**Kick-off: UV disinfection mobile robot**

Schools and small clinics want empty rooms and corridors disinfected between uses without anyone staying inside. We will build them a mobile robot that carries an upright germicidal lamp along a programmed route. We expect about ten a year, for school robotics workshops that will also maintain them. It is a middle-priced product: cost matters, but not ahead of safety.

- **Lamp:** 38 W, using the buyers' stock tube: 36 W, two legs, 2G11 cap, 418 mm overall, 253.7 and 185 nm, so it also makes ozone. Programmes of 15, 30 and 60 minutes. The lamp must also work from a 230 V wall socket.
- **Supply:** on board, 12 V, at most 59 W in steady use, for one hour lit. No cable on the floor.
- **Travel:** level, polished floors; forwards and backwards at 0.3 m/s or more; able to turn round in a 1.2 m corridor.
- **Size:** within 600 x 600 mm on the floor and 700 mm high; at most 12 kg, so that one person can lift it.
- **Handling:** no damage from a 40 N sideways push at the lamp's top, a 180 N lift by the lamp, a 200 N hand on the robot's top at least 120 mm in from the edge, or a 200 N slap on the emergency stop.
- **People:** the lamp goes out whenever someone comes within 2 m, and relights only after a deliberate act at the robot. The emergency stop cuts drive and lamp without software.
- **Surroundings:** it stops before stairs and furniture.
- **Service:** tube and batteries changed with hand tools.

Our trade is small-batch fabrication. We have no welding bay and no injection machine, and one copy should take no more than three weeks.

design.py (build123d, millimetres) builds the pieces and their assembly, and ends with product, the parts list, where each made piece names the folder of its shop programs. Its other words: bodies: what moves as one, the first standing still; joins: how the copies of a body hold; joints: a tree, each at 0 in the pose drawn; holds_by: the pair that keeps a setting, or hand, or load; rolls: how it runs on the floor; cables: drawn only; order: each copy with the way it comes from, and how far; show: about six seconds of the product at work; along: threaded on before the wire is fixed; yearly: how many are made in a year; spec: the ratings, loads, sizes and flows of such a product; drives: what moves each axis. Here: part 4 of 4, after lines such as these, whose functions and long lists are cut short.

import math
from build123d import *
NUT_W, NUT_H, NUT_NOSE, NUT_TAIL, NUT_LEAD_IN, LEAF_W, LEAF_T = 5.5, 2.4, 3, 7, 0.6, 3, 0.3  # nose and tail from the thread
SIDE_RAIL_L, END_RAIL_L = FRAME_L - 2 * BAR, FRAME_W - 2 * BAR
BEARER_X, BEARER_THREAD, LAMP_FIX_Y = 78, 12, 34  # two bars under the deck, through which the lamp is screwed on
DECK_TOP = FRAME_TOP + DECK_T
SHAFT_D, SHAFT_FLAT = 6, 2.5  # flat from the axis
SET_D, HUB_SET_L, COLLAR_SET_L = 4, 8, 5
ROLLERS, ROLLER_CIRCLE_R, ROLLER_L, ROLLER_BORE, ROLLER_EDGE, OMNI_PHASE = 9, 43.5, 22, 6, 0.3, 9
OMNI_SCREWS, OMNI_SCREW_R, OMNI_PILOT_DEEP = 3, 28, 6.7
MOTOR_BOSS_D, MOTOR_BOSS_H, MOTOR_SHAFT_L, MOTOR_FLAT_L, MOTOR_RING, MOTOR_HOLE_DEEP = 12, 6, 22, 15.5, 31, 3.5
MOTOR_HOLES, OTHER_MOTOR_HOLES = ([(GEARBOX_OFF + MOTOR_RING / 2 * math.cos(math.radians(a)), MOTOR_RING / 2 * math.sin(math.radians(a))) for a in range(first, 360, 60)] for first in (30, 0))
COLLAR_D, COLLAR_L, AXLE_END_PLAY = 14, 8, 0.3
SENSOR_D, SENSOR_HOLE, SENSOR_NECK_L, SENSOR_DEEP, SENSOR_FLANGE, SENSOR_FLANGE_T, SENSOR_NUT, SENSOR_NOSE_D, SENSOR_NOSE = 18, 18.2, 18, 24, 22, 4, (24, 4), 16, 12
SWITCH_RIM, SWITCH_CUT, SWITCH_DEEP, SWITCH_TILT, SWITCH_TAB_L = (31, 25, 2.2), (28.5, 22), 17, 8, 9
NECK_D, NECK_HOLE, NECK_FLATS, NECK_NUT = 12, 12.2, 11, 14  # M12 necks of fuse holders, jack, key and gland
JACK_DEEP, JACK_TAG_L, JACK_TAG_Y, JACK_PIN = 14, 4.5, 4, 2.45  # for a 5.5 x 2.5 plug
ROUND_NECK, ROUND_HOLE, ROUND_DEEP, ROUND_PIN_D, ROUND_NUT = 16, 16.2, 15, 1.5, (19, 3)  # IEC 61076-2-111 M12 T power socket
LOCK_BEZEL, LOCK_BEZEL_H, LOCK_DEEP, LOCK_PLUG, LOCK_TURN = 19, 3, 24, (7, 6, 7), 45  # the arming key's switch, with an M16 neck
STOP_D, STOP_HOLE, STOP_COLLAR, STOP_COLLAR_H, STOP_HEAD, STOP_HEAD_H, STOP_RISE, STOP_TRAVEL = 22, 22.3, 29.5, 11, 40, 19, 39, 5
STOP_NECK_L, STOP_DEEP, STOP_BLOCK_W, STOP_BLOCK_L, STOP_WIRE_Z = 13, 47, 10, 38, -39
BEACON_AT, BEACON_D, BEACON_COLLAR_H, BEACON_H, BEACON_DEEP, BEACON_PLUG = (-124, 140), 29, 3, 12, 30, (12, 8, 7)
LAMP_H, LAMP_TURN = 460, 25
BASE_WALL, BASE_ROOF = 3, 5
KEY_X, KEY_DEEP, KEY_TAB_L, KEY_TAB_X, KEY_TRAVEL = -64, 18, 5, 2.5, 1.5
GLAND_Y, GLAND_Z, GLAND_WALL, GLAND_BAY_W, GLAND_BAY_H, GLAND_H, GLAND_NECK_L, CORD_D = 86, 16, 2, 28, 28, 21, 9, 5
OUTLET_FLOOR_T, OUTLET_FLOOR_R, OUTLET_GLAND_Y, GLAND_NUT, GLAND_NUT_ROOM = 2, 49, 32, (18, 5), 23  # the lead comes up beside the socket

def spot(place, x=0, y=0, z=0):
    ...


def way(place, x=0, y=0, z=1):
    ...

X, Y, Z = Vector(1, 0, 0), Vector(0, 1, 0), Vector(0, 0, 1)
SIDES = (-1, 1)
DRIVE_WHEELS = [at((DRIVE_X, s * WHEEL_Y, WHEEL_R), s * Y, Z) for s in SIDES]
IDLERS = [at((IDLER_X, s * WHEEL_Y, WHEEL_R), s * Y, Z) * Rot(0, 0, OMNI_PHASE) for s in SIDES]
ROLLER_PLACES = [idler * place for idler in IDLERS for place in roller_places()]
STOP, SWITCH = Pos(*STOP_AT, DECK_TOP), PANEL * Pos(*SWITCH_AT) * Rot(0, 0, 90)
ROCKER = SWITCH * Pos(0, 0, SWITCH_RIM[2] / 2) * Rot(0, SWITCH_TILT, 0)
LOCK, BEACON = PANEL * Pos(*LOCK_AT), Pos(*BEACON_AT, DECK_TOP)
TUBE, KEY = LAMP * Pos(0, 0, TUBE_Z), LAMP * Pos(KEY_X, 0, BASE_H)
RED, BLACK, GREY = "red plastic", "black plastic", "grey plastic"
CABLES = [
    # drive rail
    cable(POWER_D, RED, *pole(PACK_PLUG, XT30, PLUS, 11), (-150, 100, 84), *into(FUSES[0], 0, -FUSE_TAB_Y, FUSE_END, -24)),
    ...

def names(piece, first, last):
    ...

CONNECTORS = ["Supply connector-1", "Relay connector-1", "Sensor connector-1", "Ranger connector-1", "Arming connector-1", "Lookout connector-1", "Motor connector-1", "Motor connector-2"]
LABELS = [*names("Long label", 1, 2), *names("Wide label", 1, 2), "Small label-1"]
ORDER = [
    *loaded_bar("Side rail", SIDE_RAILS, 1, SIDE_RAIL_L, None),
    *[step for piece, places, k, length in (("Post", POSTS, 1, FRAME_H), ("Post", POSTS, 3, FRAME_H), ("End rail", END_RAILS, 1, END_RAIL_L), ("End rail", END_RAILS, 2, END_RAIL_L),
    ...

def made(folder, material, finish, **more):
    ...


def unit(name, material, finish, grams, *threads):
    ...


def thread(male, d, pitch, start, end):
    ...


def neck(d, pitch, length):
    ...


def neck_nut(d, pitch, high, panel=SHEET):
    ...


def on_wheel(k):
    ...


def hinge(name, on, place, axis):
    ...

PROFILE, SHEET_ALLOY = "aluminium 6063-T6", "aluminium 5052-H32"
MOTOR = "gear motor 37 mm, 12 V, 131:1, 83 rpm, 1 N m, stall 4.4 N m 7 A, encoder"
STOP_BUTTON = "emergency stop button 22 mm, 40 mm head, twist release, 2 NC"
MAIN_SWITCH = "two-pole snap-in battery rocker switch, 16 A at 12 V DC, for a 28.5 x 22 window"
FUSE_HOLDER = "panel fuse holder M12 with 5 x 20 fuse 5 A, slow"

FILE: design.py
ROUND_SOCKET = "power socket M12 T-coded, 4 contacts, panel, front mount M16, 63 V, 12 A, with potted 1.5 mm2 leads"
ARMING_SWITCH = "key switch with M16 neck and nut, spring return, 1 NO, 1 A, keyed plug"
FLASHING_BUZZER = "flashing buzzer 22 mm, red LED, 12 V, 20 mA, 80 dB, pulsed, keyed plug"
MAINS_PLASTIC = "ABS V0"  # flame-retardant, round and under all that is live at 230 V
TIMER_KEY = "flat momentary key switch with M12 neck and nut, 2 A"
CORD_GLAND = "nylon cord gland with dome nut and lock nut, M12 x 1.5, grips 3.5 to 7 mm"
UV_TUBE = "germicidal quartz lamp 36 W, 2G11, 253.7 and 185 nm, 418 long"
HANDS = ("right", "left")

product = {
    "name": "UV disinfection mobile robot",
    "yearly": 10,
    "pieces": {
        "Side rail": made("side_rail", PROFILE, "anodised aluminium"),
        "Upper side rail": made("upper_side_rail", PROFILE, "anodised aluminium"),
        "End rail": made("end_rail", PROFILE, "anodised aluminium"),
        "Post": made("post", PROFILE, "anodised aluminium"),
        "Cross member": made("cross_member", PROFILE, "anodised aluminium"),
        "Foot bar": made("foot_bar", PROFILE, "anodised aluminium"),
        "Foot pad": made("foot_pad", "PETG", BLACK),
        "Front weight": made("front_weight", "mild steel", "black paint"),
        "Deck bearer": made("deck_bearer", PROFILE, "anodised aluminium",
                            threads=[thread(False, 3, 0.5, (0, 0, s * END_RAIL_L / 2), (0, 0, s * (END_RAIL_L / 2 - BEARER_THREAD))) for s in SIDES]),
        "Corner bracket": made("corner_bracket", SHEET_ALLOY, "aluminium"),
        "Deck": made("deck", "acrylic", "#e4ecee plastic"),
        "Small placard": made("small_placard", "ABS", "white plastic"),
        "Large placard": made("large_placard", "ABS", "white plastic"),
        "Long label": made("long_label", "card", "#6fa8f5 card"),
        "Wide label": made("wide_label", "card", "#6fa8f5 card"),
        "Small label": made("small_label", "card", "#6fa8f5 card"),
        "Motor plate": made("motor_plate", SHEET_ALLOY, "aluminium"),
        "Hub": made("hub", "aluminium 6061-T6", "aluminium"),
        "Hub disc": made("hub_disc", SHEET_ALLOY, "aluminium"),
        "Traction wheel": made("traction_wheel", "PETG", "#ecebe2 plastic"),
        "Tyre": made("tyre", "rubber EPDM", "black rubber"),  # stretched rubber must bear the lamp's ozone
        "Bearing block": made("bearing_block", "aluminium 6061-T6", "aluminium"),
        "Idler axle": made("idler_axle", "stainless steel 303", "stainless steel"),
        "Axle spacer": made("axle_spacer", "acetal (POM)", BLACK),
        "Omni outer half": made("omni_outer_half", "PETG", "#ecebe2 plastic"),
        "Omni inner half": made("omni_inner_half", "PETG", "#ecebe2 plastic"),
        "Roller": made("roller", "TPU", "black rubber"),  # polyurethane rubber, 95 Shore A, grips a polished floor
        "Roller core": made("roller_core", "acetal (POM)", BLACK),
        "Tray": made("tray", SHEET_ALLOY, "black anodised aluminium"),
        "Lamp battery cradle": made("lamp_battery_cradle", "PETG", BLACK),
        "Drive battery cradle": made("drive_battery_cradle", "PETG", BLACK),
        "Long strap": made("long_strap", SHEET_ALLOY, "aluminium"),
        "Short strap": made("short_strap", SHEET_ALLOY, "aluminium"),
        "Strap pad": made("strap_pad", "foam", "black foam"),
        "Cable clip": made("cable_clip", "PETG", BLACK),
        "Controller board": made("controller_board", "FR4", "green"),
        "Controller cover": made("controller_cover", "PETG", BLACK),
        "Switch panel": made("switch_panel", SHEET_ALLOY, "aluminium"),
        "Sensor plate": made("sensor_plate", SHEET_ALLOY, "black anodised aluminium"),
        "Sensor arm": made("sensor_arm", SHEET_ALLOY, "black anodised aluminium"),
        "Mirrored sensor arm": made("mirrored_sensor_arm", SHEET_ALLOY, "black anodised aluminium"),
        "Ranger stand": made("ranger_stand", "PETG", BLACK),
        "Lamp floor": made("lamp_floor", MAINS_PLASTIC, BLACK),
        "Lamp shell": made("lamp_shell", MAINS_PLASTIC, "black paint"),
        "Lamp cap": made("lamp_cap", "ASA", "black paint"),
        "Guard rod": made("guard_rod", "aluminium 6061-T6", "polished aluminium"),
        "Base ring": made("base_ring", "silicone", "white rubber"),
        "Tip ring": made("tip_ring", "silicone", "white rubber"),
        "Timer board": made("timer_board", "FR4", "green"),
        "Outlet housing": made("outlet_housing", MAINS_PLASTIC, "white paint"),
        "Outlet floor": made("outlet_floor", MAINS_PLASTIC, BLACK),
        "Slot nut": unit("T-slot nut for profile 15, slot 3.4, M3, slide-in with leaf spring, serrated for earthing, steel", "mild steel", "zinc steel", 0.9, thread(False, 3, 0.5, (0, 0, NUT_H), (0, 0, 0))),
        "Gear motor": unit(MOTOR, "steel", "blackened steel", 190, *[thread(False, 3, 0.5, (x, y, 0), (x, y, -MOTOR_HOLE_DEEP)) for x, y in MOTOR_HOLES]),
        "Motor encoder": unit(MOTOR, "FR4", BLACK, 8),
        "Motor shaft": unit(MOTOR, "steel", "steel", 7),
        "Flanged bush": unit("flanged sintered bush 6 x 10 x 6, flange 14 x 2", "sintered bronze SINT-A50, oil-soaked", "bronze", 3),
        "Shaft collar": unit("shaft collar 6 x 14 x 8, tapped M4", "mild steel", "zinc steel", 7, thread(False, SET_D, 0.7, (COLLAR_D / 2, 0, 0), (SHAFT_D / 2, 0, 0))),
        "Lead battery": unit("sealed lead-acid battery 12 V 7 Ah, 151 x 65 x 94", "ABS", BLACK, 2200),
        "Drive battery": unit("NiMH battery pack 12 V 3 Ah, ten sub-C cells, with XT30 socket", "PVC", BLACK, 570),
        "Inverter": unit("sine inverter 12 V to 230 V, 150 W, XT60 inlet, isolated output on a keyed plug, overload and low-battery cut-off", "aluminium", "#4a2028 paint", 450),
        "Battery socket": unit("keyed power socket XT60, 30 A, on a pigtail with two 4.8 mm receptacles", "pa66", "yellow plastic", 8),
        "Lamp rail plug": unit("keyed power plug XT60, 30 A", "pa66", "yellow plastic", 3.5),
        "Drive rail plug": unit("keyed power plug XT30, 15 A", "pa66", "yellow plastic", 1),
        "Earth lug": unit("crimped earth lug 1.5 mm2 for an M4 stud", "copper", "tin", 1),
        "Toothed washer": unit("toothed lock washer DIN 6798 A for M4, 8 x 0.5", "spring steel", "zinc steel", 0.15),
        "Indicator connector": unit("JST XH header and plug, 2 poles, 3 A", "pa66", "white plastic", 1),
        "Supply connector": unit("JST VH header and plug, 2 poles, 10 A", "pa66", "white plastic", 2),
        "Relay connector": unit("JST VH header and plug, 3 poles, 10 A", "pa66", "white plastic", 3),
        "Sensor connector": unit("JST XH header and plug, 3 poles, 3 A", "pa66", "white plastic", 1),
        "Ranger connector": unit("JST XH header and plug, 4 poles, 3 A", "pa66", "white plastic", 1.2),
        "Arming connector": unit("JST XH header and plug, 5 poles, 3 A", "pa66", "white plastic", 1.5),
        "Lookout connector": unit("JST XH header and plug, 7 poles, 3 A", "pa66", "white plastic", 2.2),
        "Motor connector": unit("JST XH header and plug, 6 poles, 3 A", "pa66", "white plastic", 2),
        "Stop button body": unit(STOP_BUTTON, "pa6", "yellow plastic", 14, neck(STOP_D, 1.5, STOP_NECK_L)),
        "Stop button head": unit(STOP_BUTTON, "pa6", RED, 14),
        "Stop button nut": unit(STOP_BUTTON, "pa6", GREY, 4, neck_nut(STOP_D, 1.5, 6)),
        "Stop button contacts": unit(STOP_BUTTON, "pa6", GREY, 28),
        "Main switch housing": unit(MAIN_SWITCH, "pa66", BLACK, 11),
        "Main switch rocker": unit(MAIN_SWITCH, "pa66", RED, 3.6),
        "Fuse holder": unit(FUSE_HOLDER, "bakelite", BLACK, 7, neck(NECK_D, 1, 11)),
        "Fuse holder nut": unit(FUSE_HOLDER, "pa6", BLACK, 0.4, neck_nut(NECK_D, 1, 4)),
        "Drive charging socket": unit("charging jack socket with M12 neck, for a 5.5 x 2.5 plug, 24 V 5 A", "pa6", BLACK, 2.6, neck(NECK_D, 1, JACK_DEEP)),
        "Charging socket nut": unit("hexagon neck nut M12 x 1, 14 across", "brass", "nickel", 2, neck_nut(NECK_D, 1, 4.3)),
        "Lamp charging socket": unit(ROUND_SOCKET, "brass", "nickel", 20, neck(ROUND_NECK, 1.5, ROUND_DEEP)),
        "Round socket nut": unit(ROUND_SOCKET, "brass", "nickel", 2.8, neck_nut(ROUND_NECK, 1.5, ROUND_NUT[1])),
        "Splice": unit("crimped step-down butt splice, one wire of 1.5 mm2 to two of 2 to 4 mm2 in all, adhesive-lined shrink sleeve", "copper", "blue plastic", 1.5),
        "Arming switch body": unit(ARMING_SWITCH, "zinc", "chrome", 16, neck(ROUND_NECK, 1, ROUND_DEEP)),
        "Arming switch barrel": unit(ARMING_SWITCH, "zinc", "chrome", 7),
        "Arming switch nut": unit(ARMING_SWITCH, "brass", "nickel", 2.8, neck_nut(ROUND_NECK, 1, ROUND_NUT[1])),
        "Beacon body": unit(FLASHING_BUZZER, "pa6", BLACK, 14, neck(STOP_D, 1.5, BEACON_DEEP)),
        "Beacon lens": unit(FLASHING_BUZZER, "PC", RED, 3.6),
        "Beacon nut": unit(FLASHING_BUZZER, "pa6", BLACK, 2, neck_nut(STOP_D, 1.5, 6)),
        "Motion sensor": unit("passive infrared motion sensor 12 V, 120 degrees, 7 m, panel M18, 100 mA contact that is closed only while powered and still, hold time 1 s", "HDPE", BLACK, 9, neck(SENSOR_D, 1, SENSOR_NECK_L)),
        "Radar sensor": unit("microwave motion sensor 5.8 GHz, 12 V, 150 degrees, set to 2 m, panel M18, contact that is closed only while powered and still, hold time 1 s, with 10k end-of-line resistor",
                             "ABS", BLACK, 11, neck(SENSOR_D, 1, SENSOR_NECK_L)),
        "Range sensor": unit("ultrasonic range sensor 5 V, 60 degrees, 0.03 to 4 m, I2C with a settable address, panel M18", "ABS", BLACK, 12, neck(SENSOR_D, 1, SENSOR_NECK_L)),
        "Floor sensor": unit("infrared proximity sensor 12 V with background suppression, 6 mm beam, set to 200 mm, NPN output low while it sees the floor, panel M18", "ABS", BLACK, 10, neck(SENSOR_D, 1, SENSOR_NECK_L)),
        "Sensor nut": unit("hexagon neck nut M18 x 1, 24 across", "pa6", BLACK, 1.1, neck_nut(SENSOR_D, 1, SENSOR_NUT[1])),
        "UV lamp tube": unit(UV_TUBE, "quartz glass", "#d5f6ff plastic", 85),
        "Tube base": unit(UV_TUBE, "PBT", "white plastic", 20),
        "Lampholder": unit("lampholder 2G11, 500 V 2 A, push-in terminals", "PBT", "white plastic", 15),
        "Ballast": unit("electronic ballast 230 V for one 36 W lamp, class II, push-in terminals", "PC", "white plastic", 90),
        "Timer key body": unit(TIMER_KEY, "pa66", BLACK, 4, neck(NECK_D, 0.75, 12)),
        "Timer key button": unit(TIMER_KEY, "pa66", BLACK, 0.4),
        "Timer key nut": unit(TIMER_KEY, "brass", "nickel", 1.1, neck_nut(NECK_D, 0.75, 3, BASE_ROOF)),
        "Timer LED": {"bought": "LED 3", "finish": "blue plastic"},
        "Cord gland": unit(CORD_GLAND, "pa6", BLACK, 4, neck(NECK_D, 1.5, GLAND_NECK_L)),
        "Cord gland nut": unit(CORD_GLAND, "pa6", BLACK, 1, neck_nut(NECK_D, 1.5, GLAND_NUT[1], GLAND_WALL)),
        "Socket insert": unit("socket outlet insert CEE 7/3, 250 V 16 A, screw terminals", "PC", "white plastic", 35),
        "Mains plug": unit("European flat mains plug 2.5 A, 1.5 m round cord 2 x 0.5 mm2", "pvc", BLACK, 70),
        **dict.fromkeys(("Rod washer", "Base washer"), unit("large or penny washer ISO7093 M4, 12 x 1, zinc steel", "mild steel", "zinc steel", 0.77)),
        **dict.fromkeys(("Cross member washer", "Bearer washer", "Foot washer"), unit("large or penny washer ISO7093 M3, 9 x 0.8, zinc steel", "mild steel", "zinc steel", 0.35)),
        **{name: {"bought": size} for name, size in {
            "Bracket screw": "ISO4762 M3x6", "Cross member screw": "ISO4762 M3x20", "Bearer screw": "ISO7380 M3x25", "Foot screw": "ISO7380 M3x20", "Weight screw": "ISO7380 M3x12", "Sensor plate screw": "ISO7380 M3x6",
            "Plate screw": "ISO7380 M3x6", "Motor screw": "ISO7380 M3x5", "Hub set screw": "ISO4026 M4x8",
            "Block screw": "ISO4762 M3x8", "Collar set screw": "ISO4026 M4x5", "Roller pin": "ISO2338 3x28", "Omni screw": "TAPPING 2.9x13",
            "Tray screw": "ISO7380 M3x6", "Clinch nut": "CLINCH M4", "Earth stud": "STUD M4x10", "Earth nut": "ISO4032 M4",
            "Standoff": "STANDOFF M3x16", "Strap screw": "ISO7380 M4x10",
            "Inverter screw": "ISO7380 M4x8", "Board screw": "ISO7380 M3x6", "Cover screw": "ISO4762 M3x30", "Clip screw": "ISO7380 M3x6",
            "Panel screw": "ISO7380 M3x6", "Shell insert": "INSERT M3x6", "Floor insert": "INSERT M4x8", "Floor screw": "ISO10642 M3x16",
            "Base screw": "ISO7380 M4x30", "Fitting screw": "TAPPING 2.9x9.5", "Rod screw": "ISO4762 M4x16", "Socket screw": "TAPPING 2.9x9.5",
            "Outlet screw": "TAPPING 2.9x13", "Stand screw": "ISO7380 M3x8"}.items()},
        "Cap screw": {"bought": "ISO4762 M4x16", "finish": "blackened steel"},
        "Deck screw": {"bought": "ISO7380 M3x8", "finish": "zinc steel"},
        "Hub screw": {"bought": "ISO4762 M3x16", "finish": "zinc steel"},
    },
    "bodies": {
        "frame": ["Side rail-1"],
        **{f"{hand} wheel": [f"Motor shaft-{k}", f"Traction wheel-{k}", f"Tyre-{k}", *on_wheel(k)] for k, hand in enumerate(HANDS, 1)},
        **{f"{hand} idler": [f"Idler axle-{k}", f"Axle spacer-{k}", f"Shaft collar-{k}", f"Collar set screw-{k}", f"Omni outer half-{k}", f"Omni inner half-{k}", *on_wheel(k + 2),
                             *names("Roller pin", ROLLERS * (k - 1) + 1, ROLLERS * k), *names("Omni screw", OMNI_SCREWS * (k - 1) + 1, OMNI_SCREWS * k)] for k, hand in enumerate(HANDS, 1)},
        **{f"roller {n}": [f"Roller-{n}", f"Roller core-{n}"] for n in range(1, 2 * ROLLERS + 1)},
        "stop button": ["Stop button head-1"],
        "main switch": ["Main switch rocker-1"],
        "arming key": ["Arming switch barrel-1"],
        "timer key": ["Timer key button-1"],
    },
    "joins": [
        *[[copy, "Tray-1", "press"] for copy in names("Clinch nut", 1, 8) + names("Standoff", 1, 6) + ["Earth stud-1"]],  # clinched, the sheet flows into their grooves
        *[[f"Flanged bush-{k}", f"Bearing block-{(k + 1) // 2}", "press"] for k in range(1, 5)],  # sold as r7 for the H7 seat, drawn at 10
        *[[f"Tyre-{k}", f"Traction wheel-{k}", "press"] for k in (1, 2)],  # stretched 2 % into the rim's groove
        *[[f"Roller core-{n}", f"Roller-{n}", "press"] for n in range(1, 2 * ROLLERS + 1)],
        *[[copy, "Lamp shell-1", "press"] for copy in names("Shell insert", 1, 4)],  # knurled inserts, melted in and drawn smooth
        *[[copy, "Lamp floor-1", "press"] for copy in names("Floor insert", 1, 4)],  # likewise melted in
        *[[copy, "Lamp shell-1", "glue"] for copy in names("Timer LED", 1, 3)],
        *[[copy, "Controller board-1", "solder"] for copy in CONNECTORS],
        *[[copy, "Timer board-1", "solder"] for copy in names("Indicator connector", 1, 3)],
        *[[copy, "Deck-1", "glue"] for copy in LABELS],  # labels, placards, pads and the battery's socket are stuck on with adhesive tape, which isn't drawn
        *[[placard, rail, "glue"] for placard in ("Small placard-1", "Large placard-1") for rail in ("End rail-2", "End rail-4")],
        *[[f"Foot pad-{k}", f"Foot bar-{(k + 1) // 2}", "glue"] for k in range(1, 5)],
        ["Strap pad-1", "Long strap-1", "glue"], ["Strap pad-2", "Long strap-1", "glue"], ["Strap pad-3", "Short strap-1", "glue"], ["Battery socket-1", "Lead battery-1", "glue"],
        ["Base ring-1", "Lamp shell-1", "press"], ["Tip ring-1", "Lamp cap-1", "press"],
        ["Tube base-1", "Lampholder-1", "press"], ["Mains plug-1", "Socket insert-1", "press"],  # sprung contacts grip the pins, and both pull out by hand
        ["Lamp rail plug-1", "Battery socket-1", "press"], ["Lamp rail plug-2", "Inverter-1", "press"], ["Drive rail plug-1", "Drive battery-1", "press"],  # likewise
        ["Main switch housing-1", "Switch panel-1", "snap"],
    ],
    "joints": [
        *[hinge(f"{hand} wheel", "frame", place, Y) for hand, place in zip(HANDS, DRIVE_WHEELS)],
        *[hinge(f"{hand} idler", "frame", place, Y) for hand, place in zip(HANDS, IDLERS)],
        *[hinge(f"roller {n + 1}", f"{HANDS[n // ROLLERS]} idler", place, way(place)) for n, place in enumerate(ROLLER_PLACES)],
        {"name": "stop button", "type": "slide", "on": "frame", "moves": "stop button", "at": list(spot(STOP, 0, 0, STOP_RISE)), "axis": way(STOP, 0, 0, -1), "range": [0, STOP_TRAVEL],
         "holds_by": ["Stop button head-1", "Stop button body-1"]},
        hinge("main switch", "frame", ROCKER, way(SWITCH, 0, 1, 0)) | {"range": [-2 * SWITCH_TILT, 0], "holds_by": ["Main switch rocker-1", "Main switch housing-1"]},
        hinge("arming key", "frame", LOCK, way(LOCK, 0, 0, -1)) | {"range": [0, LOCK_TURN], "holds_by": ["Arming switch barrel-1", "Arming switch body-1"]},  # its own spring turns it back
        {"name": "timer key", "type": "slide", "on": "frame", "moves": "timer key", "at": list(KEY.position), "axis": [0, 0, -1], "range": [0, KEY_TRAVEL],
         "holds_by": ["Timer key button-1", "Timer key body-1"]},  # it keeps no setting, its own spring holds it out
    ],
    # rated: the gearbox's steady torque; peak: at the drivers' limit of 2.9 A; speed: 83 rpm without load, 0.44 m/s
    "drives": [{"joint": f"{hand} wheel", "by": [f"Gear motor-{k}", f"Motor shaft-{k}"], "rated": 1.0, "peak": 1.7, "speed": 498, "brake": False} for k, hand in enumerate(HANDS, 1)],
    "rolls": {"along": [1, 0, 0], "wheels": [["right wheel", "Tyre-1"], ["left wheel", "Tyre-2"],
                                             ["right idler", *names("Roller", 1, ROLLERS)], ["left idler", *names("Roller", ROLLERS + 1, 2 * ROLLERS)]]},
    "cables": CABLES,
    "order": ORDER,
    "show": [
        {"move": {"arming key": LOCK_TURN}, "seconds": 0.3},
        {"move": {"arming key": 0}, "seconds": 0.3},
        {"light": True, "seconds": 0.4},
        {"move": {"roll": 400}, "light": False, "seconds": 1.2},
        {"light": True, "seconds": 0.4},
        {"move": {"roll": 800}, "light": False, "seconds": 1.2},
        {"light": True, "seconds": 0.4},
        {"move": {"roll": 0}, "light": False, "seconds": 2.3},
        {"light": True, "seconds": 0.4},
        {"move": {"stop button": STOP_TRAVEL}, "light": False, "seconds": 0.4},
    ],
    "spec": {"grams": 10400, "volts": 12, "watts": 59, "run_hours": 1, "size": [None, None, DECK_TOP + LAMP_H],
             # a push at the lamp's top that all but tips the robot, lifting it by the lamp, a hand leaning on the deck, a slap on the stop button
             "loads": [{"on": "Lamp cap-1", "newtons": 40, "way": [0, 1, 0]}, {"on": "Lamp cap-1", "newtons": 180, "way": [0, 0, 1]},
                       {"on": "Deck-1", "newtons": 200, "way": [0, 0, -1], "at": [130, -110, DECK_TOP]}, {"on": "Stop button body-1", "newtons": 200, "way": [0, 0, -1]}]},
}
